**Background**

People who film themselves outdoors want a camera that flies a few metres away and afterwards goes into a jacket pocket like a phone. We are a toy maker with our own moulding shop, and want a foldable selfie quadcopter for them. The 2.4 GHz hand controller and the battery charger already exist.

**Goals**

- Folded, with nothing taken off: at most 165 x 80 x 36 mm. It opens and folds by hand and stays open in flight.
- Flight of 0.115 h (seven minutes) per charge, at a mean 16 W.
- Flying mass at most 105 g.
- Lift on a full battery at least 1.4 times the weight, for climbing and steering.
- Live 720p video to a phone. The user sets the view by hand, from level to at least 40 degrees down.
- The battery changes without tools, and taking it out cuts all power.
- The user can replace a broken propeller with one small hand tool and can tell which spare is the right one.
- A jammed propeller must not burn the motor or wiring.

**Constraints**

- 100,000 a year, at a factory cost of at most 15 US dollars without controller and charger.
- The charger serves one 3.7 V lithium polymer cell through two 1 mm pins at 4 mm pitch.
- Use is in dry weather.
- Our moulds open in a straight line; we have no tooling with side slides.
- Assembly is by hand, with no shimming or adjusting of single units.

## Design

### What seven minutes asks for

16 W x 0.115 h = 1.84 Wh, or 497 mAh at 3.7 V. I take a 500 mAh cell of 16 x 52 x 9.5 mm and 13 g. The mass budget is 86 g, so each rotor lifts 0.086 x 9.81 / 4 = 0.21 N in hover.

For a given lift, ideal hover power falls as rotor diameter grows. The rotors should therefore be as large as a pocket-sized body can hide. A 69 mm rotor can lie along a phone-shaped body, and that settles the layout.

### Hiding four 69 mm rotors

| Question | Option | Result |
|---|---|---|
| Rotors | Fixed inside the outline | Two across 80 mm leave 40 mm each: 69/40 = 1.7 times the ideal power. Out |
| | On arms that swing under the lid | 69 mm rotors, four pivots. Chosen |
| Drive | Motor straight on the rotor | 1.3 mN m available, 1.7 needed in hover. Out |
| | Brushless motors | Four three-phase controllers, against the cost aim. Out |
| | Geared brushed motors | Chosen |
| Motor position | Upright | 20 mm can + 7 mm hub + 10 mm for plugs and leads above = 37 mm, over the 36 mm limit. Out |
| | Lying in the arm | Arm about 10 mm deep. Chosen |

The pivots stand at x ±25.6 and y ±54 mm, with the rotors 44.5 mm out. Open, the arms are swept 9 degrees, which puts the rotors 185 mm apart on the diagonal.

The front arms fold through 108 degrees and the rear ones through 97. That sets the front rotors 8.5 mm further inboard, so the stowed blades clear each other. The front arms go in first.

From the ground up, the arm occupies 2.4 to 13.5 mm and the propeller hub 14 to 21. The deck's roof is at 22 and the lid's top at 32.

### Turning a large rotor with a small motor

The motor is a 7 x 20 mm coreless type, wound for 65,000 rpm at 3.7 V. It gives 3.7 V / 6,807 rad/s = 0.54 mN m per ampere, so 1.3 mN m at the 2.4 A limit. A 7-tooth pinion on a 20-tooth crown gear makes that 3.7 mN m, or about 3.2 after friction. Full throttle needs 2.7 mN m at 15,700 rpm. Hover at 12,600 rpm needs 2.7 x (12,600/15,700)² = 1.7.

Full throttle also needs voltage. The motor turns at 15,700 x 20/7 = 44,900 rpm, which takes 2.6 V, plus 2.1 A x 0.43 ohm = 0.9 V. Only a well-charged cell supplies 3.5 V at the motor, so the lift reserve shrinks during the flight.

The crown gear stands on the lower bush, where tooth force pushes it. Propeller lift can only raise it 0.2 mm, deeper into mesh. This stack is meant to set the mesh without shims. Sintered bronze bushes, 2.5 mm bore above and 1.5 mm below, carry the steel shaft.

### Arms that click open

Full lift of about 0.36 N at 44.5 mm puts 16 N mm on a pivot. The 7.1 mm long bearing takes it as about 2.3 N at each end. A greased O-ring, squeezed from 1.0 to 0.88 mm, damps shake and adds friction.

The rotor's reaction, at most 3.2 mN m, tries to swing the arm. A tooth on the pivot disc drops behind a leaf spring, which should hold about 50 mN m. The leaf is moulded into the deck: four steel springs would add parts and hand work. On the crest it bends 1.05 mm. At an estimated 5 N/mm, its foot sees 5.25 N x 7.95 mm / (9 x 1.1² / 6) = 23 MPa, against a yield of about 40 for ABS. That leaves out the sharp corner under the leaf, repeated clicks, and creep at the open arm's 0.4 mm preload. The corner needs a radius, and the rest a calculation, before release.

### Pieces at 100,000 a year

At this volume moulds pay for every plastic piece. All are shaped to leave a mould that opens straight.

| Piece | Material | Process | What it asks of the shape |
|---|---|---|---|
| Deck, belly, lid | ABS | Injection moulding | 0.95 to 1.0 mm walls, draft, lips that draw upright |
| Arm, arm cover | ABS | Injection moulding | Split below the motor axis, half cradles |
| Battery case, cap | ABS | Injection moulding, ultrasonic weld | Latches open to the core |
| Camera holder | ABS | Injection moulding | Parted through its trunnions |
| Tail strip, nose lenses | PC | Injection moulding | Trapped, no screws |
| Pivot disc, crown gear | Acetal | Injection moulding | Teeth, lugs and keys along the draw |
| Pinion, propellers | PA6 | Injection moulding | Blade tail 0.45 mm, so that it fills |
| Rotor shaft | Stainless steel 304 | Cold heading, then grinding | Hexagonal head, round journals |
| Flight board | FR4 | Four-layer board | Long and narrow between the folded arms |
| Foam frame, sensor foam | Foam | Die cutting | Flat outlines |

Motors, bushes, O-rings, screws, connectors, cell, protection board, camera and video board are bought.

### Power, leads and a jammed rotor

The battery module pushes up into the belly and mates with a two-pole header. Two board screws flank the header and take the push. Removing the module isolates everything.

Each motor's two leads rise through its hollow pivot and loop slackly to a flat plug, which is thin enough to pass the pivot too.

A stalled motor would take 3.7 / 0.43 = 8.6 A. The controller reads a shunt for each motor and holds 2.4 A. If that keeps the pulses under 60 % for 0.3 s, it stops all four motors.

Dry use lets the arm stay open: ten slots above the motor and eight below cool it with the rotor's wash.

### Assembly and service

1. Bushes and pinion are pressed into place, then shaft, motor and crown gear go into the arm. The cover closes with two screws.
2. Each arm goes up into the deck, and its disc is screwed on from above.
3. Flight board, video board, camera, lamps and plugs follow from above.
4. Tail strip, lid and belly go on. Their eight screws enter from below.
5. Propellers and battery come last.

A propeller sits on a hexagon under one M1.6 screw. One or two raised dots match it to the dots on the belly beside its pivot.

### Check against the brief

- **Folded size:** met. About 147 mm over the tail strip's pattern, 68 mm over the stowed blades, 32 mm high.
- **Opens by hand, stays open:** holding torque to be tested; the estimate is about 15 times the rotor's reaction.
- **Seven minutes at 16 W:** missed. I estimate 5.1 A, or 19 W, and at most 5.9 minutes. A larger cell would add mass and need a longer or deeper bay. Before release the 500 mAh cell must all the same give way to one above 5.1 A x 0.115 h = 587 mAh, with a reserve and the current for its own extra mass, inside the 105 g and the 1.4 times lift; the model still has the 500 mAh cell. As 16 W would ask for about 93 g x (16/19)^(2/3) = 83 g, the buyer must be asked whether a mean somewhat above 19 W will do.
- **Mass up to 105 g:** not yet shown; I estimate about 93 g. That is 7 g over my own 86 g budget and costs flight time. A 587 mAh cell adds about 13 g x 87/500 = 2.3 g, so the sum must be redone with the final cell and weighed pieces.
- **Lift 1.4 times the weight on a full battery:** to be tested. The estimate is about 1.55, falling to 1.28 at half charge and 1.22 at a fifth. Late in a flight, climbing will be weak.
- **720p video:** met by the bought camera and video module; radio reach is to be tested.
- **View to 40 degrees down:** met, 45 degrees between stops.
- **Battery without tools, power cut:** met, with two finger latches.
- **Propeller change:** met with one screw. Both kinds fit every shaft, so only the dots prevent a mix-up.
- **Jammed propeller:** current limit and cut-off are provided; to be tested.
- **Volume, moulds and charger:** moulds and charger are met by straight-opening moulds, a single cell and the 4 mm connector. The yearly volume isn't shown: cavities, cycle times and assembly hours have to be planned.
- **No shimming:** to be tested. The gear stack has no adjustment, but only 0.06 mm is left at the tooth tips when the gear rises, and the contact ratio is only 1.14. The tolerances of arm, cover, bushes and gears must first be added up. If they use up the clearance, the tooth gaps must be made deeper, not the teeth shorter, which would lower the contact ratio. If they bring that ratio below 1, they must be tightened.
- **Dry weather:** met; the open slots would not suit rain.
- **Factory cost:** not costed; parts, moulding and labour must be priced against the 15 US dollars before release. Brushed motors, springs moulded into the deck and moulds without slides serve it.

design.py (build123d, millimetres) builds the pieces and their assembly, and ends with product, the parts list, where each made piece names the folder of its shop programs. Its other words: bodies: what moves as one, the first standing still; joins: how the copies of a body hold; joints: a tree, each at 0 in the pose drawn; after: joints that move first; holds_by: the pair that keeps a setting, or hand, or load; lifted: off the floor for this move; stops: copies that meet at the end of a range; couples: gears, screws, belts and cables; followers: pushed along until they touch; cables: drawn only; order: each copy with the way it comes from, and how far; show: about six seconds of the product at work; comes_out: pulls right out; limbs: a latch, tab or flap that bends as part of its piece; yearly: how many are made in a year; spec: the ratings, loads, sizes and flows of such a product; drives: what moves each axis; balances: it walks, flies, swims or balances. Part 1 of 2:

FILE: design.py
"""Folding selfie quadcopter: four geared coreless motors on arms that fold under a phone-shaped lid."""
import functools
import math

from build123d import *


# ---- Mouldings and screws
WALL, LID_WALL, ARM_WALL = 0.95, 1.0, 1.1
DRAFT = 1.0
RIB_DRAFT = 0.6
LEAD_IN = 0.3
BODY_SCREW, BODY_SCREW_LENGTH = 1.7, 5  # tapping screws of lid and belly
BODY_PILOT, BODY_CLEAR, BODY_WELL, BODY_BOSS, WELL_OUTSIDE = 1.35, 1.9, 3.7, 3.5, 5.6
SMALL_SCREW, SMALL_SCREW_LENGTH = 1.4, 5  # tapping screws of arms, pivots and board
SMALL_PILOT, SMALL_CLEAR, SMALL_WELL, SMALL_BOSS = 1.1, 1.55, 2.9, 3.1

# ---- Levels
BELLY_Z, DECK_Z, ROOF_Z, RIM_Z, TOP_Z = 1.5, 14.4, 22.0, 23.5, 32.0
FLOOR_Z = DECK_Z + WALL

# ---- Plans of the right half, tail to nose: corners (x, y, radius)
RIM = [(0, -76, 145), (30, -71, 6.5), (33.5, -46, 150), (33.5, 50, 100), (29.8, 72, 4)]
SHOULDER = [(0, -70.9, 200), (25, -68.6, 5), (30, -40, 120), (30, 36, 160), (25, 71.4, 3)]
CREST = [(0, -65.2, 260), (17.5, -64.4, 3.5), (22, -40, 100), (22, 26, 160), (14, 70.6, 2.5)]
SKIRT = [(0, -74.8, 130), (28.4, -69.9, 7), (31.8, -46, 130), (31.8, 50, 100), (28.6, 71.4, 4.5)]
SEAM = [(0, -73, 110), (26, -68.2, 8), (30, -46, 110), (30, 50, 90), (27, 71.2, 5)]
BILGE = [(0, -69.6, 90), (21.8, -65.6, 7), (26.5, -46, 70), (27, 50, 70), (24, 69.5, 6)]
BOTTOM = [(0, -65.4, 80), (18.3, -62.2, 5), (22.5, -46, 50), (22.5, 50, 40), (19.5, 65, 5)]
EDGE_Z, SHOULDER_Z, CREST_Z, SKIRT_Z, BILGE_Z = 24.8, 28.5, 32.5, 18.0, 7.0
DECK_INSET = 0.3
CROWN_Y, CROWN_ALONG, CROWN_ACROSS = -8, 950, 720  # the lid's highest place and its two radii
KEEL, RECESS_Y, RECESS_CORNER = 10.75, 47.3, 4  # waist that the folded arms lie against

# ---- Lid
KEY_Y, KEY_D, KEY_NECK, KEY_ROOT, KEY_SLIT, SYMBOL_DEEP = -21.1, 9.4, 4.4, -28.1, 0.4, 0.2
PLUNGER_D = 1.5
WINDOW_X, WINDOW_SILL_X, WINDOW_SILL_Z, WINDOW_LENGTH, WINDOW_SLANT = 29.7, 32.35, 25.6, 10.9, 1.3
WINDOW_Y = (-16.3, -2.8)
LID_SCREWS = [(sx * 19, sy * 38) for sx in (1, -1) for sy in (1, -1)]
LID_REST_X, LID_REST_Y, LID_REST_GAP = 11.6, 4, 0.15
LID_SCREW_Z = ROOF_Z + 1.6
LID_BOSS_Z = LID_SCREW_Z + 1.0

# ---- Seams of the three shells
LIP, LIP_T, LIP_PLAY = 0.9, 1.1, 0.1  # reach into the next shell, thickness, play
LID_LIPS = [(20, (-45, -18)), (20, (13, 45)), (26, (-80, -62)), (23.5, (63, 80))]  # from this x outward, between these y
BELLY_LIPS = [(-45, -36), (33, 45)]
KEEPER_Y, KEEPER_W, KEEPER_LAP = (-31, -7, 22), 1.4, 1.4

# ---- Tail
STRIP_HALF, STRIP_Z0, STRIP_Z1, STRIP_Y, STRIP_R, STRIP_T, STRIP_CORNER = 24, 20.0, 24.2, -74.4, 140, 1.6, 0.7
DIAMOND_PITCH, DIAMOND_HIGH, EAR_Y = 1.9, 0.25, -68.8
FIN_COUNT, FIN_PITCH, FIN_T, FIN_BAY, FIN_WALL_Y = 6, 5.8, 1.2, 20.2, -65.2
BELLY_SCREWS = [(sx * 11.5, sy * 54) for sx in (1, -1) for sy in (1, -1)]
SPIGOT = 0.8
BELLY_SCREW_Z = DECK_Z - SPIGOT - WALL

# ---- Arm pivots
PIVOT_X, PIVOT_Y, SWEEP = 25.6, 54, 9
FOLD = {1: 108, -1: 97}  # the front arms go in first and lie further inboard
CORNERS = {"front right": (1, 1), "front left": (-1, 1), "rear left": (-1, -1), "rear right": (1, -1)}
PILLAR_D, PIVOT_BORE, PIVOT_PLAY, PIVOT_TAPER, SEAT_Z = 12.2, 8.1, 0.2, 0.7, 21.5
DISC_D, DISC_T, DISC_SCREW_Y, WIRE_HOLE, KEYWAY = 8.8, 1.9, 2.45, 2.0, 1.6  # retaining disc
LUG_R, SHORT_LUG_R, LUG_W, PILLAR_FLARE = 7.2, 5.4, 3.0, 3.3
# Click of the open arm: a tooth on the disc drops behind the edge of an L-shaped spring of the deck, which presses the arm on its stop
TOOTH_R, TOOTH_ANGLE, TOOTH_NOSE, TOOTH_T = 8.75, 70, 0.5, 1.0
LEAF_R, LEAF_T, LEAF_W, LEAF_TIP_W, LEAF_EDGE, LEAF_ASIDE, LEAF_FOOT, LEAF_SLIT = 7.7, 1.1, 9, 2, 0.45, 0.2, 3.6, 1.0
LEAF_X, LEAF_Y, TOOTH_Z = PIVOT_X - LEAF_R, PIVOT_Y + LEAF_ASIDE, SEAT_Z + DISC_T - TOOTH_T
RING_BORE, RING_CORD, RING_SQUEEZE, GLAND_D, GLAND_GAP = 8, 1.0, 0.12, 10.4, 0.2  # a soft, greased O-ring in a gland

# ---- Arm: x runs from the pivot to the rotor
ARM_L, ARM_Z0, ARM_SEAM, ARM_Z1 = 44.5, 3.4, 6.8, 13.4
ROOT_HALF, TUBE_HALF, HOUSING_R, TRAY_R = 5.5, 5.2, 6.3, 2.6
ROOT_TOP = DECK_Z - RING_CORD + RING_SQUEEZE
ROOT_ROWS = [(0, 0.8), (6, 0.8), (8.5, 1.8), (11, 4.0), (13, 5.2), (16.2, 5.2)]  # x, radius of the shoulders
SLOT_X, SLOT_PITCH, SLOT_COUNT, SLOT_W, SLOT_IN, SLOT_OUT = 18.7, 3.35, 5, 1.5, 0.8, 3.8
VENT_ANGLES, VENT_IN, VENT_OUT, VENT_W, GROOVE = (52, 128, -52, -128), 3.15, 5.7, 0.7, (0.5, 0.2)
ROOT_SCREW_X, TIP_SCREW_X, TIP_BOSS_D, TIP_FOOT_D, TIP_TOP = 13.8, ARM_L + 6.6, 3.8, 4.7, 12.6
ARM_SCREW_Z = ARM_SEAM - 1

# ---- Drive
MOTOR_D, MOTOR_L, MOTOR_SHAFT, MOTOR_SHAFT_L, MOTOR_FLAT, MOTOR_GRIP = 7, 20, 1.0, 3.2, 0.15, 0.09
MOTOR_X, MOTOR_Z = ARM_L - 5.5, 8.3  # front face and axis
CRADLES = (SLOT_X + 1.5 * SLOT_PITCH, MOTOR_X - 3.5)
MODULE, PINION_TEETH, CROWN_TEETH, PRESSURE, SHIFT, BACKLASH = 0.4, 7, 20, 20, 0.25, 0.3
RATIO = CROWN_TEETH / PINION_TEETH
PINION_L, PINION_GAP, PINION_BORE = 2.8, 0.3, 0.98
PINION_TIP_R, PINION_ROOT_R = MODULE * (PINION_TEETH / 2 + 0.95 + SHIFT), MODULE * (PINION_TEETH / 2 - 1.2 + SHIFT)
CROWN_IN, CROWN_OUT, CROWN_WEB, CROWN_HUB, CROWN_BORE = 3.75, 4.55, 0.82, 3.6, 1.72
CROWN_LAND, CROWN_CLEAR = 0.16, 0.2  # narrowest tip of a tooth, room round the rim
UPPER_BUSH, LOWER_BUSH = (2.5, 4, 2), (1.5, 3, 1.5)  # bore, outside, length
UPPER_BUSH_Z, LOWER_BUSH_Z, END_PLAY, BUSH_PLAY, BUSH_GRIP = 10.5, 3.5, 0.2, 0.04, 0.05
# The crown gear stands on the lower bush, where tooth force pushes it: there the contact ratio is 1.14, and thrust only lifts it deeper into mesh
CROWN_FOOT, CROWN_TOP, TIP_CLEAR = LOWER_BUSH_Z + LOWER_BUSH[2], UPPER_BUSH_Z - END_PLAY, 0.06
CROWN_ROOT_Z, CROWN_TIP_Z = MOTOR_Z - PINION_TIP_R - TIP_CLEAR - END_PLAY, MOTOR_Z - PINION_ROOT_R - TIP_CLEAR - END_PLAY
KNURL_D, HEX_AF, HEX_Z0, HEX_Z1, SHAFT_Z0 = 1.8, 2.6, 13.9, 18.5, 3.75
PROP_SCREW, PROP_PITCH, PROP_SCREW_LENGTH, TAP_DEPTH, TAP_DRILL_DEPTH = 1.6, 0.35, 3, 2.7, 3.4

# ---- Propeller, turning anticlockwise: x along the blade
PROP_TOP, PROP_FOOT, HUB_D, BARREL_D, PROP_WEB, PROP_WELL = 21.0, 14.0, 4.7, 4.4, 0.9, 3.4
COLLAR_D, COLLAR_Z0, COLLAR_Z1 = 5.7, 17.5, 19.9  # the blades grow out of it
BLADE_PLAN = [(0, -1.6, 0.1), (3.8, -2.4, 3), (7.8, -7.1, 2), (34.7, -3.5, 1.6), (33.5, 3.1, 1.7), (5, 3.5, 6), (0, 1.9, 0.1)]
BLADE_ROWS = [(-1, 3.0, -8.4, 29, 1.2), (8, 2.9, -7.3, 28, 1.1), (21, 2.7, -5.6, 24, 0.92), (36, 2.5, -3.5, 19.5, 0.8)]  # x, y of nose and tail, pitch angle, thickness
BLADE_NOSE_Z, BLADE_CAMBER, BLADE_TAIL = 20.0, 0.08, 0.45
DOT_D, DOT_HIGH, DOT_PITCH, DOTS = 1.2, 0.25, 2.2, {"A": 1, "B": 2}  # raised dots pair each propeller with its corner
PROP_ANGLE = {"front right": 118, "front left": 62, "rear left": 126, "rear right": 53}

# ---- Battery module
CAP_T = 1.05
OVERTRAVEL = 0.3  # the module goes in this much further than it hangs, so that its barbs always snap out
CASE_Y0, CASE_Y1, CASE_HALF, CASE_TOP, BAY_PLAY = -33, 29.7, 9.2, DECK_Z - OVERTRAVEL - CAP_T, 0.12
CAP_LEAD, MOUTH_LEAD, TAB_W, TAB_Y = 0.6, 0.45, 6, 12
GUIDE_X, GUIDE_Y, GUIDE_W, GUIDE_DRAFT = 5, (-30.5, -7, 26), 1.2, 0.55
CELL, CELL_Y = (16, 52, 9.5), 2.2  # 1.1 is left above it for tape and swelling
VENT_COUNT, VENT_PITCH = 8, 6.4
LATCH_Y, LATCH_W, LATCH_X, LATCH_T, LATCH_LEAN, BARB, BARB_W = -19, 16, CASE_HALF + 1, 0.95, 0.15, 0.6, 2.5
PAD_W, PAD_Z, PAD_OUT, PAD_STEPS = 10, 6.5, 4, [(4.6, 0.4), (2.8, 1.0)]  # steps: height, and how far each stands out
LATCH_FACE = LATCH_X + LATCH_T + LATCH_LEAN
POWER_Y, POWER_PITCH, POWER_PIN, POWER_BODY, GUARD_Z, GUARD_RIB_X = -28.6, 4, 1.0, (8, 3.6), 7.4, 4.7

# ---- Boards, camera and lamps
BOARD_Z, BOARD_T = 20.0, 0.8
BOARD_TOP = BOARD_Z + BOARD_T
BOARD_PLAN = [(15.2, -68, 2), (15.2, -49.5, 1), (9, -49.5, 3), (9, 32.2, 1)]
BOARD_SCREWS = [(12.6, -64.4), (-12.6, -64.4), (0, POWER_Y - 4.2), (0, POWER_Y + 4.2), (0, 9)]  # two of them hold the battery header
BOARD_REST_Y = 27
SWITCH_Y, SWITCH_BODY, SWITCH_H, SWITCH_TRAVEL, KEY_GAP = KEY_Y + 2.5, (4.2, 3.2, 1.8), 2.5, 0.25, 0.2
PLUG_PITCH, SOCKET_H, PLUG_TOP = 1.25, 4.2, 5.6
FLAT_PITCH, FLAT_SOCKET, FLAT_PLUG, FLAT_FLOOR = 1.2, (4.5, 4.2, 1.4), (3.6, 3.4, 1.2), 0.35  # the motors' plugs: Molex Pico-EZmate
MOTOR_SOCKETS = {"front right": (4.2, 19.6), "front left": (-4.2, 19.6), "rear left": (-6.2, -53.2), "rear right": (6.2, -53.2)}
LAMP_SOCKETS, VIDEO_SOCKET = [(5.6, 24.6), (-5.6, 24.6)], (0, 29.2)
SENSOR_Y, BAROMETER_X, BAROMETER = 0.5, 3.8, (2.5, 2, 0.95)
FOAM, FRAME_T, FRAME_WINDOW = (9.6, 9.4, 3), 1.5, (3.4, 3.2)
ANTENNA = (6.8, -47)
WIFI, WIFI_Y, WIFI_Z = (16, 22, 0.8), 46, 17.0
CAMERA_Y, HOLDER, HOLDER_L, HOLDER_FRONT, TILT = 65.3, 10.4, 7, 1.1, 45
CAMERA_Z = FLOOR_Z + HOLDER / 2
SENSOR_BOX, LENS_D, LENS_Y, TRUNNION_D = 8, 5.6, 6.5, 2.5
SADDLE_X = HOLDER / 2 + 0.8 * RING_CORD
CAMERA_GAP = HOLDER / 2 + 0.4
LAMP_X, LAMP_Z, LAMP_W, LAMP_H, LAMP_Y, LAMP_TUBE, LED_D = 15.5, 21.6, 11, 3.6, 70.3, 3.9, 3


def tan(angle):
    return math.tan(math.radians(angle))


def polar(radius, angle):
    return radius * math.cos(math.radians(angle)), radius * math.sin(math.radians(angle))


def outline(corners, inset=0.0, z=0.0):
    """A face inside anticlockwise corners (x, y, radius), drawn in by inset."""
    points, arcs = [Vector(x, y, z) for x, y, _ in corners], []
    for k, point in enumerate(points):
        come, go = (point - points[k - 1]).normalized(), (points[(k + 1) % len(points)] - point).normalized()
        turn = math.atan2(come.cross(go).Z, come.dot(go))
        side, inward = math.copysign(1, turn), Vector(0, 0, 1).cross(come + go).normalized()
        point = point + inward * (inset / math.cos(turn / 2))
        radius = max(corners[k][2] - side * inset, min(corners[k][2], 0.3))
        reach = radius * math.tan(abs(turn) / 2)
        arcs.append((point - come * reach, point + inward * (side * radius * (1 / math.cos(turn / 2) - 1)), point + go * reach))
    edges = []
    for arc, following in zip(arcs, arcs[1:] + arcs[:1]):
        edges += [Edge.make_three_point_arc(*arc)] if (arc[0] - arc[2]).length > 1e-6 else []
        edges.append(Edge.make_line(arc[2], following[0]))
    return Face(Wire(edges))


def both_sides(half):
    return half + [(-x, y, r) for x, y, r in reversed(half) if x]


def lofted(faces, ruled=False):
    return Solid.make_loft([face.outer_wire() for face in faces], ruled)


def hull(*levels):
    """A smooth body through levels (half plan, inset, z)."""
    return lofted([outline(both_sides(half), inset, z) for half, inset, z in levels])


def prism(corners, z0, z1, draft=0.0, inset=0.0):
    """The outline at z0, narrowing by its draft toward z1."""
    if not draft:
        return Solid.extrude(outline(corners, inset, z0), (0, 0, z1 - z0))
    return lofted([outline(corners, inset, z0), outline(corners, inset + abs(z1 - z0) * tan(draft), z1)], True)


def block(xs, ys, z0, z1, draft=0.0, radius=0):
    (x0, x1), (y0, y1) = sorted(xs), sorted(ys)
    return prism([(x0, y0, radius), (x1, y0, radius), (x1, y1, radius), (x0, y1, radius)], z0, z1, draft)


def about(middle, width):
    return middle - width / 2, middle + width / 2


def post(at, d, z0, z1, draft=0.0):
    """A boss or core pin of diameter d at z0, narrowing by its draft toward z1."""
    plane, high = Plane((*at, z0), z_dir=(0, 0, z1 - z0)), abs(z1 - z0)
    return Solid.make_cone(d / 2, d / 2 - high * tan(draft), high, plane) if draft else Solid.make_cylinder(d / 2, high, plane)


def bore(at, d, z0, z1, draft=0.0, lead=LEAD_IN):
    """A hole with a lead-in chamfer at its mouth, z0."""
    return post(at, d, z0, z1, draft) + post(at, d + 2 * lead, z0, z0 + math.copysign(lead + 0.1, z1 - z0), 45)


def rod(start, way, d, length):
    return Solid.make_cylinder(d / 2, length, Plane(start, z_dir=way))


def along_y(corners, ys):
    """An outline of corners (x, z, radius) that runs along the body."""
    return Solid.extrude(Plane.XZ.offset(-ys[0]) * outline(corners), (0, ys[1] - ys[0], 0))


def heading(sx, sy):
    return math.degrees(math.atan2(sy * tan(SWEEP), sx))


def arm_place(sx, sy):
    return Location((sx * PIVOT_X, sy * PIVOT_Y, 0), (0, 0, heading(sx, sy)))


def fold_angle(sx, sy):
    return -sx * sy * FOLD[sy]


def hand(name):
    """Propeller A turns clockwise, B anticlockwise."""
    return "A" if math.prod(CORNERS[name]) < 0 else "B"


# ---------------------------------------------------------------- Lid
@functools.cache
def crown(depth):
    """All that lies under the lid's doubly curved top, lowered by depth."""
    top, half = TOP_Z - depth, 40
    edge = top - half**2 / (2 * CROWN_ACROSS)
    with BuildPart() as cap:
        with BuildSketch(Plane.XZ.offset(-CROWN_Y)):
            with BuildLine():
                ThreePointArc((-half, edge), (0, top), (half, edge))
                Polyline((half, edge), (half, 10), (-half, 10), (-half, edge))
            make_face()
        axis = Axis((0, CROWN_Y, TOP_Z - CROWN_ALONG), (1, 0, 0))
        revolve(axis=axis, revolution_arc=12)
    return cap.part.rotate(axis, -6)


@functools.cache
def lid_body(depth=0.0):
    """The lid's skin, or the room that lies depth under it."""
    edge = (RIM, depth + 0.05, EDGE_Z - 0.35 * depth)
    bevel = hull(edge, (SHOULDER, depth, SHOULDER_Z - 0.55 * depth), (CREST, depth, CREST_Z - 0.65 * depth))
    return (bevel & crown(depth)) + hull((RIM, depth, RIM_Z - depth), edge)


def window(side, y, x0, x1, z0, z1, short=0.0, draft=0.0):
    """A slanted window of the lid's side between x0 and x1."""
    slant = lambda x: y + (x - WINDOW_X) * WINDOW_SLANT
    corners = [(x0, slant(x0) + short), (x1, slant(x1) + short), (x1, slant(x1) + WINDOW_LENGTH - short), (x0, slant(x0) + WINDOW_LENGTH - short)]
    return prism([(side * x, along, 0) for x, along in corners[::side]], z0, z1, draft)


def strip_window(grow):
    """The tail strip seen from behind, with its round upper corners."""
    half, top, radius = STRIP_HALF + grow, STRIP_Z1 + grow / 2, STRIP_CORNER
    return along_y([(-half, STRIP_Z0, 0), (half, STRIP_Z0, 0), (half, top, radius), (-half, top, radius)], (-80, EAR_Y))


def keyhole(grow):
    """The key's round pad and its neck."""
    with BuildSketch() as shape:
        with Locations((0, KEY_Y)):
            Circle(KEY_D / 2 + grow)
        with Locations((0, KEY_ROOT)):
            Rectangle(KEY_NECK + 2 * grow, KEY_Y - KEY_ROOT, align=(Align.CENTER, Align.MIN))
    return shape.sketch


def power_symbol():
    with BuildSketch() as mark:
        with Locations((0, KEY_Y)):
            Circle(2.9)
            Circle(2.4, mode=Mode.SUBTRACT)
        with Locations((0, KEY_Y + 2.5)):
            Rectangle(2.4, 2, mode=Mode.SUBTRACT)
        with Locations((0, KEY_Y + 1.5)):
            Rectangle(0.5, 3.4)
    return mark.sketch


@functools.cache
def make_lid():
    with BuildPart() as lid:
        add(lid_body())
        add(lid_body(LID_WALL), mode=Mode.SUBTRACT)
        inside = [post(at, BODY_BOSS, LID_BOSS_Z, TOP_Z, -RIB_DRAFT) for at in LID_SCREWS]
        # Plunger from the power key down to the switch
        inside.append(post((0, SWITCH_Y), PLUNGER_D, BOARD_TOP + SWITCH_H + KEY_GAP, TOP_Z, -RIB_DRAFT))
        # Fingers that shut the camera's saddles
        inside += [block((s * (SADDLE_X + 0.05), s * (SADDLE_X + 1)), about(CAMERA_Y, TRUNNION_D - 0.1), CAMERA_Z + TRUNNION_D / 2 + 0.1, TOP_Z, -RIB_DRAFT) for s in (1, -1)]
        add([feature & crown(LID_WALL / 2) for feature in inside])
        add([bore(at, BODY_PILOT, LID_BOSS_Z, LID_SCREW_Z + BODY_SCREW_LENGTH + 0.7) for at in LID_SCREWS], mode=Mode.SUBTRACT)
        # The power key is a tongue of the lid, freed by a slit with two open legs
        extrude(Pos(0, 0, TOP_Z - 3) * (keyhole(KEY_SLIT) - keyhole(0)), 4, mode=Mode.SUBTRACT)
        add(extrude(Pos(0, 0, TOP_Z - 1) * power_symbol(), 2, mode=Mode.PRIVATE) - crown(SYMBOL_DEEP), mode=Mode.SUBTRACT)
        for side in (1, -1):
            for y in WINDOW_Y:
                add(window(side, y, WINDOW_X, WINDOW_SILL_X, RIM_Z, TOP_Z) + window(side, y, WINDOW_SILL_X, 35, WINDOW_SILL_Z, TOP_Z), mode=Mode.SUBTRACT)
        add(strip_window(0.1), mode=Mode.SUBTRACT)
    return lid.part


# ---------------------------------------------------------------- Deck
def recess(side, grow, z1):
    """The room for the folded arms and propellers of one side."""
    corners = [(KEEL, -RECESS_Y, RECESS_CORNER), (50, -RECESS_Y, 0), (50, RECESS_Y, 0), (KEEL, RECESS_Y, RECESS_CORNER)]
    return prism([(side * x, y, r) for x, y, r in corners[::side]], DECK_Z - 1, z1, DRAFT, -grow - tan(DRAFT))


@functools.cache
def deck_body(depth=0.0):
    """The deck's skin without its pillars, or the room that lies depth inside it."""
    body = hull((SEAM, depth * 0.75, DECK_Z + depth), (SKIRT, depth, SKIRT_Z + 0.25 * depth), (RIM, DECK_INSET + depth, RIM_Z + 0.1 * depth))
    return body - [recess(side, depth, ROOF_Z + depth) for side in (1, -1)]


def lug_room(sx, sy):
    """What the disc and its two lugs sweep; the two teeth of the sleeve that it leaves are the arm's stops."""
    turn, way = fold_angle(sx, sy), -sx * sy
    ends = [Rot(0, 0, angle) * Pos(x, side * LUG_W / 2) for angle, x, side in ((0, 0, way), (0, -9, way), (turn / 2, -12, 0), (turn, -9, -way), (turn, 0, -way))]
    sector = prism([(end.position.X, end.position.Y, 0) for end in ends[::way]], SEAT_Z, TOP_Z)
    return post((0, 0), DISC_D + 0.3, SEAT_Z, TOP_Z) + [sector, sector.rotate(Axis.Z, 180)]


def sleeve(sx, sy):
    """The bearing of an arm's journal."""
    return arm_place(sx, sy) * (post((0, 0), PILLAR_D - 0.2, DECK_Z + WALL / 2, SEAT_Z + DISC_T, DRAFT) - lug_room(sx, sy))


def at_corners(shape):
    """A feature of the front right corner, and its three mirror images."""
    front = [shape, shape.mirror(Plane.YZ)]
    return front + [each.mirror(Plane.XZ) for each in front]


def click_leaf():
    """A tapered upright leaf on a foot that bends with it."""
    def level(z, width, lead=0.0):
        lean = (z - DECK_Z - LEAF_T) * tan(0.5)
        (x0, x1), (y0, y1), radius = (LEAF_X - LEAF_T + lean, LEAF_X - lean + 0.05), about(LEAF_Y, width), LEAF_EDGE
        return outline([(x0, y0, radius), (x1, y0, radius), (x1, y1, radius), (x0, y1, radius)], lead, z)

    top = SEAT_Z + DISC_T
    leaf = lofted([level(DECK_Z + WALL, LEAF_W - 0.1), level(TOOTH_Z - 0.1, LEAF_TIP_W), level(top, LEAF_TIP_W), level(top + 0.4, LEAF_TIP_W, 0.15)], True)
    foot = block((LEAF_X - 2 * LEAF_FOOT, LEAF_X + 0.1), about(LEAF_Y, LEAF_W), DECK_Z + WALL / 2, DECK_Z + LEAF_T)
    return leaf + foot


def click_slit():
    root = LEAF_X - LEAF_FOOT
    around = block((root, LEAF_X + 0.1 + LEAF_SLIT), about(LEAF_Y, LEAF_W + 2 * LEAF_SLIT), DECK_Z, FLOOR_Z + 0.1, radius=0.4)
    return around - block((root - 1, LEAF_X + 0.1), about(LEAF_Y, LEAF_W), DECK_Z, FLOOR_Z + 0.1)


def lid_lips():
    """They stand inside the lid's rim, along both sides and in the four corners."""
    inset, top = LID_WALL + LIP_PLAY, RIM_Z + LIP
    ring = prism(both_sides(RIM), DECK_Z, top, inset=inset) - prism(both_sides(RIM), top, DECK_Z, RIB_DRAFT, inset + LIP_T)
    spans = [block((s * x, s * 40), ys, DECK_Z if x > 20 else ROOF_Z + WALL / 2, top + 1, RIB_DRAFT) for x, ys in LID_LIPS for s in (1, -1)]
    within = deck_body(WALL / 2) + block((-40, 40), (-80, 80), RIM_Z - 0.5, top + 1)
    return [ring & span & within for span in spans]


def belly_lips():
    """Lips inside the belly's rim at tail, waist and nose, and keepers outside its waist beside the battery."""
    low, side, tail, nose = DECK_Z - LIP, KEEL - WALL - LIP_PLAY, FIN_WALL_Y + WALL + LIP_PLAY, SEAM[-1][1] - WALL - 3 * LIP_PLAY
    lips = [block(about(0, 30), (tail, tail + LIP_T), DECK_Z, low, 5)]
    for s in (1, -1):
        lips += [block((s * side, s * (side - LIP_T)), ys, DECK_Z, low, 5) for ys in BELLY_LIPS]
        lips.append(block((s * 8, s * 20), (nose, nose - LIP_T), DECK_Z, low, 5))
        for y in KEEPER_Y:
            rib = block((s * (KEEL - WALL / 2), s * (KEEL + KEEPER_W)), about(y, KEEPER_W), ROOF_Z + WALL / 2, DECK_Z - KEEPER_LAP, RIB_DRAFT)
            lips.append(rib - block(about(0, 2 * KEEL + LIP_PLAY), about(y, 4), DECK_Z, 0, -8))
    return lips


def deck_notches():
    """For the tail strip and the nose lenses."""
    lamps = [block(about(s * LAMP_X, LAMP_W + 0.2), (LAMP_Y - 0.05, 80), LAMP_Z - LAMP_H / 2 - 0.05, TOP_Z, -DRAFT) for s in (1, -1)]
    return [block(about(0, 2 * STRIP_HALF + 0.2), (-80, EAR_Y - 0.05), STRIP_Z0 - 0.05, TOP_Z, -DRAFT), *lamps]


DECK_VENTS = [(about(0, 13), about(y, length)) for y, length in ((-42, 12), (-5, 19), (23, 19), (-56, 12))]
CAMERA_SILL = CAMERA_Y - HOLDER / 2 * tan(TILT / 2)  # the holder rests on this edge at both ends of its tilt


@functools.cache
def make_deck():
    pivots = [(sx * PIVOT_X, sy * PIVOT_Y) for sx, sy in CORNERS.values()]
    base, roof = DECK_Z + WALL / 2, ROOF_Z + WALL / 2
    with BuildPart() as deck:
        add(deck_body())
        # Each pillar ends below in the wall of its O-ring's gland
        add([post(at, PILLAR_D, ROOT_TOP + GLAND_GAP, RIM_Z, -PILLAR_FLARE) for at in pivots])
        add([post(at, GLAND_D, DECK_Z, ROOT_TOP, -DRAFT) for at in pivots], mode=Mode.SUBTRACT)
        add(deck_body(WALL), mode=Mode.SUBTRACT)
        add([sleeve(*corner) for corner in CORNERS.values()])
        add(at_corners(click_slit()), mode=Mode.SUBTRACT)
        add(at_corners(click_leaf()))
        add(lid_lips())
        add(belly_lips())
        add([bore(at, PIVOT_BORE, DECK_Z, SEAT_Z, PIVOT_TAPER, 0.2) for at in pivots], mode=Mode.SUBTRACT)
        pocket = post((0, 0), 2 * (SHORT_LUG_R + PIVOT_PLAY), SEAT_Z, TOP_Z)
        add([arm_place(*corner) * (lug_room(*corner) & pocket) for corner in CORNERS.values()], mode=Mode.SUBTRACT)
        # Black pockets in the lid's windows
        for side in (1, -1):
            for y in WINDOW_Y:
                add(window(side, y, WINDOW_X + 0.04, WINDOW_SILL_X - 0.06, roof, TOP_Z, 0.08, DRAFT) & (lid_body() + block((-40, 40), (-40, 40), roof, RIM_Z + 0.5)))
                add(window(side, y, WINDOW_X + 1.25, 35, WINDOW_SILL_Z, TOP_Z, 1.7, -DRAFT), mode=Mode.SUBTRACT)
        # Cups for the lid's screws, bosses for the belly's and the board's
        add([post(at, WELL_OUTSIDE, roof, LID_BOSS_Z + SPIGOT) for at in LID_SCREWS])
        add([post(at, BODY_BOSS, BOARD_Z - 2, DECK_Z - SPIGOT, -RIB_DRAFT) for at in BELLY_SCREWS])
        add([post(at, SMALL_BOSS, BOARD_Z, base, -DRAFT) for at in BOARD_SCREWS])
        # Post under the switch, ribs under the front sockets and under the Wi-Fi board
        add(post((0, SWITCH_Y), 1.6, BOARD_Z, base, -DRAFT))
        add([block((s * 7.2, s * (KEEL - WALL / 2)), about(BOARD_REST_Y, WALL), BOARD_Z, base, -RIB_DRAFT) for s in (1, -1)])
        add([block(about(x, WALL), about(WIFI_Y, WIFI[1] - 2), WIFI_Z, base) for x in (-5, 0, 5)])
        for at in LID_SCREWS:
            add([post(at, BODY_WELL, ROOF_Z, LID_SCREW_Z), post(at, BODY_CLEAR, ROOF_Z, TOP_Z), bore(at, BODY_WELL, LID_BOSS_Z + SPIGOT, LID_BOSS_Z)], mode=Mode.SUBTRACT)
        add([bore(at, BODY_PILOT, DECK_Z - SPIGOT, BOARD_Z) for at in BELLY_SCREWS], mode=Mode.SUBTRACT)
        add([bore(at, SMALL_PILOT, BOARD_Z, BOARD_Z - SMALL_SCREW_LENGTH) for at in BOARD_SCREWS], mode=Mode.SUBTRACT)
        add([block(xs, ys, DECK_Z, FLOOR_Z + 0.1, radius=2) for xs, ys in DECK_VENTS], mode=Mode.SUBTRACT)
        add(block(about(0, POWER_BODY[0] + 0.6), about(POWER_Y, POWER_BODY[1] + 0.6), DECK_Z, FLOOR_Z + 0.1, radius=0.3), mode=Mode.SUBTRACT)
        for s in (1, -1):
            # Rib that backs the lid's middle against a hand's grip
            add(block(about(s * LID_REST_X, 1.2), about(LID_REST_Y, 6), roof, TOP_Z, RIB_DRAFT) & crown(LID_WALL + LID_REST_GAP))
            # Ribs behind the ears of the tail strip and posts behind the flanges of the nose lenses
            add(block((s * (STRIP_HALF - 1), s * 30), (EAR_Y + 0.1, EAR_Y + 0.1 + WALL), RIM_Z - 0.3, base, -RIB_DRAFT) & deck_body(WALL / 2))
            add([post((s * LAMP_X + k * (LAMP_W / 2 - 0.5), LAMP_Y - 1.95), 1.6, RIM_Z - 0.3, base, -RIB_DRAFT) for k in (1, -1)])
            # Saddles of the camera
            add(block((s * SADDLE_X, s * (SADDLE_X + WALL)), about(CAMERA_Y, TRUNNION_D + 3.6), CAMERA_Z + 2.4, base, -RIB_DRAFT))
        add([rod((-8, CAMERA_Y, CAMERA_Z), (1, 0, 0), TRUNNION_D + 0.15, 16), block((-8, 8), about(CAMERA_Y, TRUNNION_D + 0.15), CAMERA_Z, TOP_Z)], mode=Mode.SUBTRACT)
        add(block(about(0, 2 * CAMERA_GAP), (CAMERA_SILL, 80), DECK_Z, TOP_Z, -RIB_DRAFT), mode=Mode.SUBTRACT)
        add(deck_notches(), mode=Mode.SUBTRACT)
    return deck.part


# ---------------------------------------------------------------- Belly
def waist(side, grow):
    """What the belly leaves free on one side: the waist and the swing of both arm roots."""
    clear = ROOT_HALF + 0.9
    inner, back = PIVOT_X - clear - 0.6, lambda x: PIVOT_Y + clear + (x - PIVOT_X) * tan(SWEEP)
    front = [(45, back(45), 0), (inner, back(inner), 5), (inner - 0.8, RECESS_Y, 2), (KEEL, RECESS_Y, RECESS_CORNER)]
    corners = [(x, -y, r) for x, y, r in reversed(front)] + front
    return prism([(side * x, y, r) for x, y, r in corners[::side]], 0, DECK_Z + 1, DRAFT, -grow - DECK_Z * tan(DRAFT))


def latch_bay(depth):
    """The waist's bulge round the battery's latches."""
    return block(about(0, 2 * (LATCH_FACE + BARB + 0.1 + WALL - depth)), about(LATCH_Y, LATCH_W + 0.8 + 2 * (WALL - depth)), BELLY_Z + depth, DECK_Z + 0.1 * depth, -DRAFT, 0.3 + WALL - depth)


@functools.cache
def belly_hull(depth=0.0):
    return hull((BOTTOM, depth * 0.55, BELLY_Z + depth), (BILGE, depth * 0.9, BILGE_Z + 0.5 * depth), (SEAM, depth * 1.05, DECK_Z + 0.1 * depth))


@functools.cache
def belly_body(depth=0.0):
    """The belly's skin without its fins, or the room that lies depth inside it."""
    fin_bay = block(about(0, 2 * (FIN_BAY + depth)), (-90, FIN_WALL_Y + depth), DECK_Z + 1, 0, -2 * DRAFT)
    return belly_hull(depth) - [waist(1, depth), waist(-1, depth), fin_bay] + latch_bay(depth)


def camera_notch():
    """The camera looks down through it."""
    return block(about(0, 2 * CAMERA_GAP - 0.2), (CAMERA_Y, 80), 9.5, DECK_Z + 1, -DRAFT)


def finger_notch():
    return block((-20, 20), about(LATCH_Y, PAD_W + 0.7), PAD_Z + OVERTRAVEL + 0.2, 0, -DRAFT)


@functools.cache
def make_belly():
    floor = BELLY_Z + WALL
    with BuildPart() as belly:
        add(belly_body())
        fins = [block(about((k - (FIN_COUNT - 1) / 2) * FIN_PITCH, FIN_T), (-80, FIN_WALL_Y + 0.8), DECK_Z, 0, RIB_DRAFT) for k in range(FIN_COUNT)]
        add([fin & belly_hull() for fin in fins])
        add(belly_body(WALL), mode=Mode.SUBTRACT)
        # Screw wells, which stand out below as feet
        for at in BELLY_SCREWS:
            add([post(at, WELL_OUTSIDE, DECK_Z, floor - WALL / 2, -RIB_DRAFT), post(at, WELL_OUTSIDE + 0.3, BELLY_Z + 0.1, 0, DRAFT)])
            add([post(at, BODY_WELL, BELLY_SCREW_Z, 0, -RIB_DRAFT), post(at, BODY_CLEAR, 0, DECK_Z), bore(at, BODY_WELL + 0.1, DECK_Z, DECK_Z - SPIGOT)], mode=Mode.SUBTRACT)
        # Battery bay: end walls, guide ribs over its whole height, a mouth with a lead-in, and the ledges that the barbs rest on
        half, top = CASE_HALF + BAY_PLAY, DECK_Z - 0.2
        for y, out in ((CASE_Y0 - BAY_PLAY, -1), (CASE_Y1 + BAY_PLAY, 1)):
            add(block(about(0, 2 * KEEL - WALL - 0.3), (y + out * 0.3, y + out * (0.3 + WALL)), top, floor - WALL / 2, -RIB_DRAFT))
            add([block(about(s * GUIDE_X, GUIDE_W), (y, y + out * 0.7), floor, top, GUIDE_DRAFT) for s in (1, -1)])
        add([block((s * half, s * (KEEL - WALL / 2)), about(y, GUIDE_W), floor, top, GUIDE_DRAFT) for s in (1, -1) for y in GUIDE_Y])
        for xs, ys, radius in ((about(0, 2 * half), (CASE_Y0 - BAY_PLAY, CASE_Y1 + BAY_PLAY), 1.2), (about(0, 2 * (LATCH_FACE + 0.1)), about(LATCH_Y, LATCH_W + 0.6), 0)):
            add([block(xs, ys, 0, floor + 0.1, radius=radius), block(xs, ys, BELLY_Z + MOUTH_LEAD, BELLY_Z - 0.1, -45, radius)], mode=Mode.SUBTRACT)
        # One dot beside the pivots that take propeller A, two for B
        for name, (sx, sy) in CORNERS.items():
            add([post((sx * (16 - k * DOT_PITCH), sy * 59.5), DOT_D, BELLY_Z, BELLY_Z - DOT_HIGH, 20) for k in range(DOTS[hand(name)])])
        add(finger_notch(), mode=Mode.SUBTRACT)
        add(camera_notch(), mode=Mode.SUBTRACT)
    return belly.part


# ---------------------------------------------------------------- Lenses
def strip_face(x):
    return STRIP_Y + STRIP_R - math.sqrt(STRIP_R**2 - x**2)


@functools.cache
def make_tail_strip():
    middle, high = (STRIP_Z0 + STRIP_Z1) / 2, STRIP_Z1 - STRIP_Z0
    with BuildPart() as strip:
        with BuildSketch(Plane.XY.offset(STRIP_Z0)):
            with Locations((0, STRIP_Y + STRIP_R)):
                Circle(STRIP_R)
                Circle(STRIP_R - STRIP_T, mode=Mode.SUBTRACT)
        extrude(amount=high)
        add(strip_window(0), mode=Mode.INTERSECT)
        # Ears behind the deck's wall
        for s in (1, -1):
            add(block((s * (STRIP_HALF - 1.2), s * STRIP_HALF), (strip_face(STRIP_HALF) + 1, EAR_Y), STRIP_Z0, RIM_Z - 0.1))
            add(block((s * (STRIP_HALF - 1.2), s * (STRIP_HALF + 1.2)), (EAR_Y - 1, EAR_Y), STRIP_Z0 + 1.2, RIM_Z - 0.1))
        # Five staggered rows of diamond prisms
        rise, columns = high / 6, int(STRIP_HALF / DIAMOND_PITCH * 2) - 1
        base = outline([(-0.44 * DIAMOND_PITCH, 0, 0), (0, -0.88 * rise, 0), (0.44 * DIAMOND_PITCH, 0, 0), (0, 0.88 * rise, 0)], z=-0.02)
        diamond = Solid.make_loft([base.outer_wire(), Vertex(0, 0, DIAMOND_HIGH)], True)
        spots = [(k * DIAMOND_PITCH / 2, middle + row * rise) for row in range(-2, 3) for k in range(-columns, columns + 1) if (k + row) % 2 == 0]
        add([Plane((x, strip_face(x), z), x_dir=(1, 0, 0), z_dir=(0, -1, 0)).rotated((0, 0, math.degrees(x / STRIP_R))) * diamond for x, z in spots])
    return strip.part


@functools.cache
def make_nose_lens():
    """Along z, from the face of its flange."""
    with BuildPart() as lens:
        with BuildSketch():
            RectangleRounded(LAMP_W, LAMP_H, 0.8)
        extrude(amount=1.5, taper=DRAFT)
        with BuildSketch():
            RectangleRounded(LAMP_W + 2.4, LAMP_H, 0.5)
        extrude(amount=-1.05)
        add(post((0, 0), LED_D + 2.2, 0, -LAMP_TUBE, DRAFT))
        add(post((0, 0), LED_D + 0.08, -LAMP_TUBE, 0.45), mode=Mode.SUBTRACT)
    return lens.part


# ---------------------------------------------------------------- Arm
def arm_section(x, half, top, radius, depth):
    """Across the upper shell at x: drafted sides and round shoulders."""
    low, side, top = ARM_SEAM - depth, half - depth, top - depth
    lean, radius = (top - low) * tan(DRAFT), max(radius - depth, 0.3)
    return Plane.YZ.offset(x) * outline([(-side, low, 0), (side, low, 0), (side - lean, top, radius), (lean - side, top, radius)])


def turned(section, arc=360):
    """The half of a section across the arm, turned about the upright."""
    return Solid.revolve((section & block((-1, 1), (0, 10), 0, 20)).faces()[0], arc, Axis.Z)


def tube_body(start, depth):
    return Solid.extrude(arm_section(start, TUBE_HALF, ARM_Z1, TUBE_HALF - 0.2, depth), (ARM_L - start, 0, 0))


@functools.cache
def arm_body(depth=0.0):
    """The upper shell's skin, or the room that lies depth inside it."""
    step = ROOT_ROWS[-1][0] - depth
    root = [arm_section(min(x, step), ROOT_HALF, ROOT_TOP, radius, depth) for x, radius in ROOT_ROWS]
    dome = Pos(ARM_L, 0) * turned(arm_section(0, HOUSING_R, ARM_Z1 + 0.1, 4.9, depth))
    return lofted(root, True) + turned(root[0], 180) + tube_body(step, depth) + dome


def tray_section(x, half, depth):
    high, side, low = ARM_SEAM + depth, half - depth, ARM_Z0 + depth
    return Plane.YZ.offset(x) * outline([(-side, low, TRAY_R - depth), (side, low, TRAY_R - depth), (side, high, 0), (-side, high, 0)])


@functools.cache
def tray_body(depth=0.0):
    step = ROOT_ROWS[-1][0] - depth
    root = Solid.extrude(tray_section(0, ROOT_HALF, depth), (step, 0, 0)) + turned(tray_section(0, ROOT_HALF, depth), 180)
    return root + Solid.extrude(tray_section(step, TUBE_HALF, depth), (ARM_L - step, 0, 0)) + Pos(ARM_L, 0) * turned(tray_section(0, HOUSING_R, depth))


def motor_seat():
    """For a 7 x 20 coreless motor, which the cover's screws clamp in it."""
    return rod((MOTOR_X - MOTOR_L - 0.05, 0, MOTOR_Z), (1, 0, 0), MOTOR_D - MOTOR_GRIP, MOTOR_L + 0.1)


def wire_slot(z0, z1):
    return block(about(0, 5), about(0, WIRE_HOLE), z1, z0, -0.5, WIRE_HOLE / 2 - 0.05)


def dome_vents():
    vent = block((VENT_IN, VENT_OUT), about(0, VENT_W), MOTOR_Z + 1, ARM_Z1 + 1, -DRAFT, VENT_W / 2 - 0.05)
    return [Location((ARM_L, 0, 0), (0, 0, angle)) * vent for angle in VENT_ANGLES]


@functools.cache
def make_arm():
    rotor, root_screw, tip_screw = (ARM_L, 0), (ROOT_SCREW_X, 0), (TIP_SCREW_X, 0)
    with BuildPart() as arm:
        add(arm_body())
        # The lug at the tip runs into the dome with flat sides
        add(block((ARM_L, TIP_SCREW_X + TIP_BOSS_D / 2), about(0, TIP_BOSS_D), ARM_SEAM, TIP_TOP, DRAFT, TIP_BOSS_D / 2 - 0.01))
        add(arm_body(ARM_WALL), mode=Mode.SUBTRACT)
        # Flat seat for the O-ring, and the hollow journal, which plug and leads pass through, with a keyway across its end
        add(post((0, 0), GLAND_D + 0.2, ROOT_TOP - 0.9, ROOT_TOP))
        add(post((0, 0), PIVOT_BORE - PIVOT_PLAY, ROOT_TOP, SEAT_Z, PIVOT_TAPER))
        chamfer(arm.edges().sort_by(Axis.Z)[-1], LEAD_IN)
        add(wire_slot(ARM_Z1 - 2, SEAT_Z - KEYWAY), mode=Mode.SUBTRACT)
        add(block(about(0, PILLAR_D), about(0, WIRE_HOLE), SEAT_Z - KEYWAY, SEAT_Z, -DRAFT), mode=Mode.SUBTRACT)
        add([bore((0, s * DISC_SCREW_Y), SMALL_PILOT, SEAT_Z, SEAT_Z + DISC_T - SMALL_SCREW_LENGTH - 0.7, lead=LEAD_IN / 2) for s in (1, -1)], mode=Mode.SUBTRACT)
        # Motor cradles and front stop, screw boss and bush seat
        inside = [block(about(x, ARM_WALL), (-6, 6), MOTOR_Z, ARM_Z1, -RIB_DRAFT) for x in CRADLES]
        inside.append(block((MOTOR_X + 0.05, MOTOR_X + 0.05 + ARM_WALL), (-6, 6), MOTOR_Z + PINION_TIP_R + 0.4, ARM_Z1))
        inside.append(post(root_screw, SMALL_BOSS, ARM_SEAM, ARM_Z1, -RIB_DRAFT))
        inside.append(post(rotor, UPPER_BUSH[1] + 2 * ARM_WALL, UPPER_BUSH_Z + 0.1, ARM_Z1))
        add([(feature & arm_body(ARM_WALL / 2)) - motor_seat() for feature in inside])
        add([bore(rotor, UPPER_BUSH[1] - BUSH_GRIP, UPPER_BUSH_Z + 0.1, UPPER_BUSH_Z + UPPER_BUSH[2]), post(rotor, UPPER_BUSH[0] + 0.7, ARM_SEAM, TOP_Z)], mode=Mode.SUBTRACT)
        for at, top in ((root_screw, ROOT_TOP), (tip_screw, TIP_TOP)):
            add([bore(at, SMALL_PILOT, ARM_SEAM, TOP_Z), post(at, 2.2, top - 0.6, TOP_Z)], mode=Mode.SUBTRACT)
        # Groove between the root and the motor tube
        step = ROOT_ROWS[-1][0]
        add(block((step, step + GROOVE[0]), (-8, 8), ARM_SEAM, TOP_Z) - tube_body(step, GROOVE[1]), mode=Mode.SUBTRACT)
        # Cooling slots over the motor and the gears
        with BuildSketch(Plane.XY.offset(MOTOR_Z + 1)):
            with Locations([(SLOT_X + k * SLOT_PITCH, s * (SLOT_IN + SLOT_OUT) / 2) for k in range(SLOT_COUNT) for s in (1, -1)]):
                SlotOverall(SLOT_OUT - SLOT_IN, SLOT_W, rotation=90)
        extrude(amount=6, mode=Mode.SUBTRACT)
        add(dome_vents(), mode=Mode.SUBTRACT)
    return arm.part


@functools.cache
def make_arm_cover():
    rotor, root_screw, tip_screw = (ARM_L, 0), (ROOT_SCREW_X, 0), (TIP_SCREW_X, 0)
    floor, foot = ARM_Z0 + ARM_WALL / 2, LOWER_BUSH_Z - ARM_WALL
    with BuildPart() as cover:
        add(tray_body())
        add(post(tip_screw, TIP_FOOT_D, ARM_SEAM, ARM_Z0 + 1.2, DRAFT))
        add(tray_body(ARM_WALL), mode=Mode.SUBTRACT)
        # Motor cradles and rear stop, screw well, bush seat and locating lugs
        inside = [block(about(x, ARM_WALL), (-6, 6), floor, ARM_SEAM) for x in CRADLES]
        inside.append(block((MOTOR_X - MOTOR_L - 0.05 - ARM_WALL, MOTOR_X - MOTOR_L - 0.05), (-6, 6), floor, ARM_SEAM - 0.4))
        # Wall between the crown gear and the well of the tip's screw
        inside.append(block((ARM_L, TIP_SCREW_X), about(0, TIP_BOSS_D), floor, ARM_SEAM) - post(rotor, 2 * (CROWN_OUT + CROWN_CLEAR), floor, ARM_SEAM))
        add([(feature & tray_body(ARM_WALL / 2)) - motor_seat() for feature in inside])
        add(post(root_screw, SMALL_WELL + 2 * ARM_WALL, floor, ARM_SEAM))
        add(post(rotor, LOWER_BUSH[1] + 2 * ARM_WALL, foot, LOWER_BUSH_Z + LOWER_BUSH[2] - 0.1))
        for s in (1, -1):
            add(block((4, 7), (s * (ROOT_HALF - 2 * ARM_WALL - 0.06), s * ROOT_HALF), floor, ARM_SEAM) & tray_body(ARM_WALL / 2))
            add(block((4, 7), (s * (ROOT_HALF - 2 * ARM_WALL - 0.06), s * (ROOT_HALF - ARM_WALL - 0.06)), ARM_SEAM, ARM_SEAM + 0.8))
        add(bore(rotor, LOWER_BUSH[1] - BUSH_GRIP, LOWER_BUSH_Z + LOWER_BUSH[2] - 0.1, LOWER_BUSH_Z), mode=Mode.SUBTRACT)
        for at in (root_screw, tip_screw):
            add([post(at, SMALL_WELL, 0, ARM_SCREW_Z), post(at, SMALL_CLEAR, 0, ARM_SEAM)], mode=Mode.SUBTRACT)
        # The shaft's tip runs over an oil hole, and the propeller's wash leaves by slots under the motor
        add(post(rotor, LOWER_BUSH[0] + 0.4, 0, ARM_SEAM), mode=Mode.SUBTRACT)
        with BuildSketch(Plane.XY.offset(ARM_Z0)):
            with Locations([(SLOT_X + k * SLOT_PITCH, s * (SLOT_IN + SLOT_OUT) / 2) for k in range(1, SLOT_COUNT) for s in (1, -1)]):
                SlotOverall(SLOT_OUT - SLOT_IN, SLOT_W, rotation=90)
        extrude(amount=TRAY_R, mode=Mode.SUBTRACT)
    return cover.part


@functools.cache
def make_pivot_disc():
    """Keeps the arm's journal in its sleeve; both lugs meet the stops, and the long one carries the click's tooth."""
    apex, hole = TOOTH_R + TOOTH_NOSE * (1 / math.sin(math.radians(TOOTH_ANGLE / 2)) - 1), (FLAT_PLUG[1] + 0.5, FLAT_PLUG[2] + 0.6)
    heel = apex - LUG_W / 2 / tan(TOOTH_ANGLE / 2)
    with BuildPart() as disc:
        with BuildSketch():
            Circle(SHORT_LUG_R)
            Rectangle(2 * SHORT_LUG_R + 1, LUG_W, mode=Mode.INTERSECT)
            Circle(DISC_D / 2)
            add(outline([(0, -LUG_W / 2, 0), (0, LUG_W / 2, 0), (-heel, LUG_W / 2, 0), (-apex, 0, TOOTH_NOSE), (-heel, -LUG_W / 2, 0)]))
            # The motor's plug passes through it
            RectangleRounded(*hole, 0.4, mode=Mode.SUBTRACT)
            with Locations((0, DISC_SCREW_Y), (0, -DISC_SCREW_Y)):
                Circle(SMALL_CLEAR / 2, mode=Mode.SUBTRACT)
        extrude(amount=DISC_T)
        add(block((-LUG_R, -2 * LUG_R), about(0, 2 * LUG_W), 0, DISC_T - TOOTH_T), mode=Mode.SUBTRACT)
        # Two keys take the torque into the journal
        add([block((s * (hole[0] / 2 + 0.05), s * 3.65), about(0, WIRE_HOLE - 0.06), 0, 0.15 - KEYWAY, DRAFT, 0.2) for s in (1, -1)])
    return disc.part


# ---------------------------------------------------------------- Drive
def pinion_half_angle(radius):
    """Half of the angle that a pinion tooth fills at this radius, in radians."""
    pitch_r, pressure = MODULE * PINION_TEETH / 2, math.radians(PRESSURE)
    involute = lambda angle: math.tan(angle) - angle
    thickness = MODULE * (math.pi / 2 + 2 * SHIFT * math.tan(pressure))
    return thickness / (2 * pitch_r) + involute(pressure) - involute(math.acos(min(1, pitch_r * math.cos(pressure) / radius)))

def motor_flat(z0):
    """What the flat takes off the motor's shaft, from z0 on."""
    return block((-MOTOR_SHAFT, MOTOR_FLAT - MOTOR_SHAFT / 2), about(0, 2 * MOTOR_SHAFT), z0, z0 + 2 * MOTOR_SHAFT_L)


@functools.cache
def make_pinion():
    base_r = MODULE * PINION_TEETH / 2 * math.cos(math.radians(PRESSURE))
    radii = [base_r + (PINION_TIP_R - base_r) * (k / 4) ** 1.5 for k in range(5)]
    with BuildPart() as pinion:
        with BuildSketch():
            with BuildLine():
                for tooth in range(PINION_TEETH):
                    at = lambda radius, side, tooth=tooth: polar(radius, tooth * 360 / PINION_TEETH + side * math.degrees(pinion_half_angle(radius)))
                    Line(at(PINION_ROOT_R, -1), at(base_r, -1))
                    Spline([at(r, -1) for r in radii])
                    Line(at(PINION_TIP_R, -1), at(PINION_TIP_R, 1))
                    Spline([at(r, 1) for r in reversed(radii)])
                    Line(at(base_r, 1), at(PINION_ROOT_R, 1))
                    RadiusArc(at(PINION_ROOT_R, 1), at(PINION_ROOT_R, -1, tooth + 1), -PINION_ROOT_R)
            make_face()
        extrude(amount=PINION_L)
        add(bore((0, 0), PINION_BORE, 0, PINION_L, lead=LEAD_IN / 2) - motor_flat(LEAD_IN / 2), mode=Mode.SUBTRACT)
    return pinion.part


def crown_tooth_section(radius):
    """At each radius a face gear's tooth is the rack that the pinion rolls on there, cut off before it runs to a point."""
    rolling = radius / RATIO
    pressure = math.acos(MODULE * PINION_TEETH / 2 * math.cos(math.radians(PRESSURE)) / rolling)
    half = rolling * (math.pi / PINION_TEETH - pinion_half_angle(rolling)) - BACKLASH / 2
    at = lambda z: half - (z - MOTOR_Z + rolling) * math.tan(pressure)
    low, tip = CROWN_ROOT_Z - 0.02, min(CROWN_TIP_Z, MOTOR_Z - rolling + (half - CROWN_LAND / 2) / math.tan(pressure))
    return Plane.YZ.offset(radius) * outline([(-at(low), low, 0), (at(low), low, 0), (at(tip), tip, 0), (-at(tip), tip, 0)])


@functools.cache
def make_crown_gear():
    with BuildPart() as gear:
        add(post((0, 0), 2 * CROWN_OUT, CROWN_ROOT_Z - CROWN_WEB, CROWN_ROOT_Z))
        add(post((0, 0), CROWN_HUB, CROWN_TOP, CROWN_ROOT_Z, -RIB_DRAFT))
        add(post((0, 0), LOWER_BUSH[1], CROWN_FOOT, CROWN_ROOT_Z))
        tooth = lofted([crown_tooth_section(r) for r in (CROWN_IN + 0.05, (CROWN_IN + CROWN_OUT) / 2, CROWN_OUT - 0.05)], True)
        with PolarLocations(0, CROWN_TEETH, start_angle=180 + 180 / CROWN_TEETH):  # a gap faces the pinion
            add(tooth)
        add(bore((0, 0), CROWN_BORE, CROWN_TOP, 0, lead=LEAD_IN / 2), mode=Mode.SUBTRACT)
    return gear.part


KNURL_Z0, KNURL_Z1 = CROWN_FOOT + 0.55, CROWN_TOP - 0.4


def shaft_profile(stock=0.0):
    """(radius, z) from the tip to the underside of the head; stock is left on the journals for grinding. The crown gear is pressed up to the square shoulder."""
    low, high = (LOWER_BUSH[0] - BUSH_PLAY) / 2 + stock, (UPPER_BUSH[0] - BUSH_PLAY) / 2 + stock
    return [(0, SHAFT_Z0), (low - 0.15, SHAFT_Z0), (low, SHAFT_Z0 + 0.2), (low, KNURL_Z0 - 0.3), (KNURL_D / 2, KNURL_Z0), (KNURL_D / 2, CROWN_TOP), (high, CROWN_TOP), (high, HEX_Z0)]


@functools.cache
def make_rotor_shaft():
    with BuildPart() as shaft:
        with BuildSketch(Plane.XZ):
            Polygon(*shaft_profile(), (0, HEX_Z0), align=None)
        revolve(axis=Axis.Z)
        with BuildSketch(Plane.XY.offset(HEX_Z0)):
            RegularPolygon(HEX_AF / 2, 6, major_radius=False)
        extrude(amount=HEX_Z1 - HEX_Z0)
        add([post((0, 0), PROP_SCREW, HEX_Z1, HEX_Z1 - TAP_DEPTH), post((0, 0), PROP_SCREW - PROP_PITCH, HEX_Z1, HEX_Z1 - TAP_DRILL_DEPTH)], mode=Mode.SUBTRACT)
    return shaft.part


def camber_line(row, share):
    """The blade's middle in this row, from its nose (0) to its tail (1)."""
    x, nose, tail, pitch, _ = row
    wide = nose - tail
    arch = 4 * BLADE_CAMBER * wide / math.cos(math.radians(pitch)) ** 2 * share * (1 - share)
    return Vector(x, nose - share * wide, BLADE_NOSE_Z - share * wide * tan(pitch) + arch)


def aerofoil(row):
    """A cambered section with a round nose, thickest at about two fifths of its chord, and a tail as thin as the melt fills."""
    steps = [k / 8 for k in range(9)]
    half = lambda u: 1.3 * (row[4] - BLADE_TAIL / 3) * u * (1 - u * u) + BLADE_TAIL / 2 * u * u
    back, face = ([camber_line(row, u * u) + Vector(0, 0, s * half(u)) for u in steps] for s in (1, -1))
    return Wire([Edge.make_spline(back, parameters=steps), Edge.make_line(back[-1], face[-1]), Edge.make_spline(face, parameters=steps)])


def blade_dots(letter):
    """On the underside of both blades."""
    spots = [camber_line(BLADE_ROWS[1], 0.45) + Vector(3 + k * DOT_PITCH, 0, 0) for k in range(DOTS[letter])]
    dots = [post((at.X, at.Y), DOT_D + 0.3, at.Z + 0.05, at.Z - BLADE_ROWS[1][4] / 2 - DOT_HIGH, 10) for at in spots]
    return dots + [dot.rotate(Axis.Z, 180) for dot in dots]


@functools.cache
def plain_propeller():
    with BuildPart() as blade:
        add(Solid.make_loft([aerofoil(row) for row in BLADE_ROWS]))
        add(prism(BLADE_PLAN, PROP_FOOT - 1, PROP_TOP), mode=Mode.INTERSECT)
    with BuildPart() as propeller:
        with BuildSketch(Plane.XZ):
            barrel, collar, hub = BARREL_D / 2, COLLAR_D / 2, HUB_D / 2
            Polygon((0, PROP_FOOT), (barrel - 0.05, PROP_FOOT), (barrel, COLLAR_Z0 - collar + barrel), (collar, COLLAR_Z0), (collar, COLLAR_Z1),
                    (hub, COLLAR_Z1 + collar - hub), (hub, PROP_TOP), (0, PROP_TOP), align=None)
        revolve(axis=Axis.Z)
        with PolarLocations(0, 2):
            add(blade.part)
        with BuildSketch(Plane.XY.offset(PROP_FOOT)):
            RegularPolygon(HEX_AF / 2 + 0.03, 6, major_radius=False)
        extrude(amount=HEX_Z1 - PROP_FOOT, mode=Mode.SUBTRACT)
        add(post((0, 0), HEX_AF + 2 * LEAD_IN, PROP_FOOT, PROP_FOOT + 2 * LEAD_IN, 30), mode=Mode.SUBTRACT)
        add([post((0, 0), PROP_SCREW + 0.15, PROP_FOOT, PROP_TOP), post((0, 0), PROP_WELL, HEX_Z1 + PROP_WEB, PROP_TOP)], mode=Mode.SUBTRACT)
    return propeller.part


@functools.cache
def make_propeller_ccw():
    with BuildPart() as propeller:
        add(plain_propeller())
        add(blade_dots("B"))
    return propeller.part


@functools.cache
def make_propeller_cw():
    with BuildPart() as propeller:
        add(plain_propeller())
        add(blade_dots("A"))
        mirror(about=Plane.XZ, mode=Mode.REPLACE)
    return propeller.part


# ---------------------------------------------------------------- Battery module
def case_body(depth=0.0):
    return block(about(0, 2 * (CASE_HALF - depth)), (CASE_Y0 + depth, CASE_Y1 - depth), CASE_TOP + depth / 10, BELLY_Z + depth, RIB_DRAFT, 1.4 - depth)


def pad_pocket():
    return block((LATCH_FACE, LATCH_FACE + PAD_OUT - WALL), about(LATCH_Y, PAD_W - 2 * WALL), BELLY_Z, PAD_Z - WALL, DRAFT)


def cap_tabs(play):
    """Four tabs that lie in notches of the case's wall and locate the cap for welding; nothing hangs over the cell."""
    wide, low = TAB_W + 2 * play, CASE_TOP - SPIGOT - play
    ends = [block(about(0, wide), about(y, WALL + 8 * play), CASE_TOP, low, 3) for y in (CASE_Y0 + WALL / 2, CASE_Y1 - WALL / 2)]
    return ends + [block(about(s * (CASE_HALF - WALL / 2), WALL + 8 * play), about(TAB_Y, wide), CASE_TOP, low, 3) for s in (1, -1)]
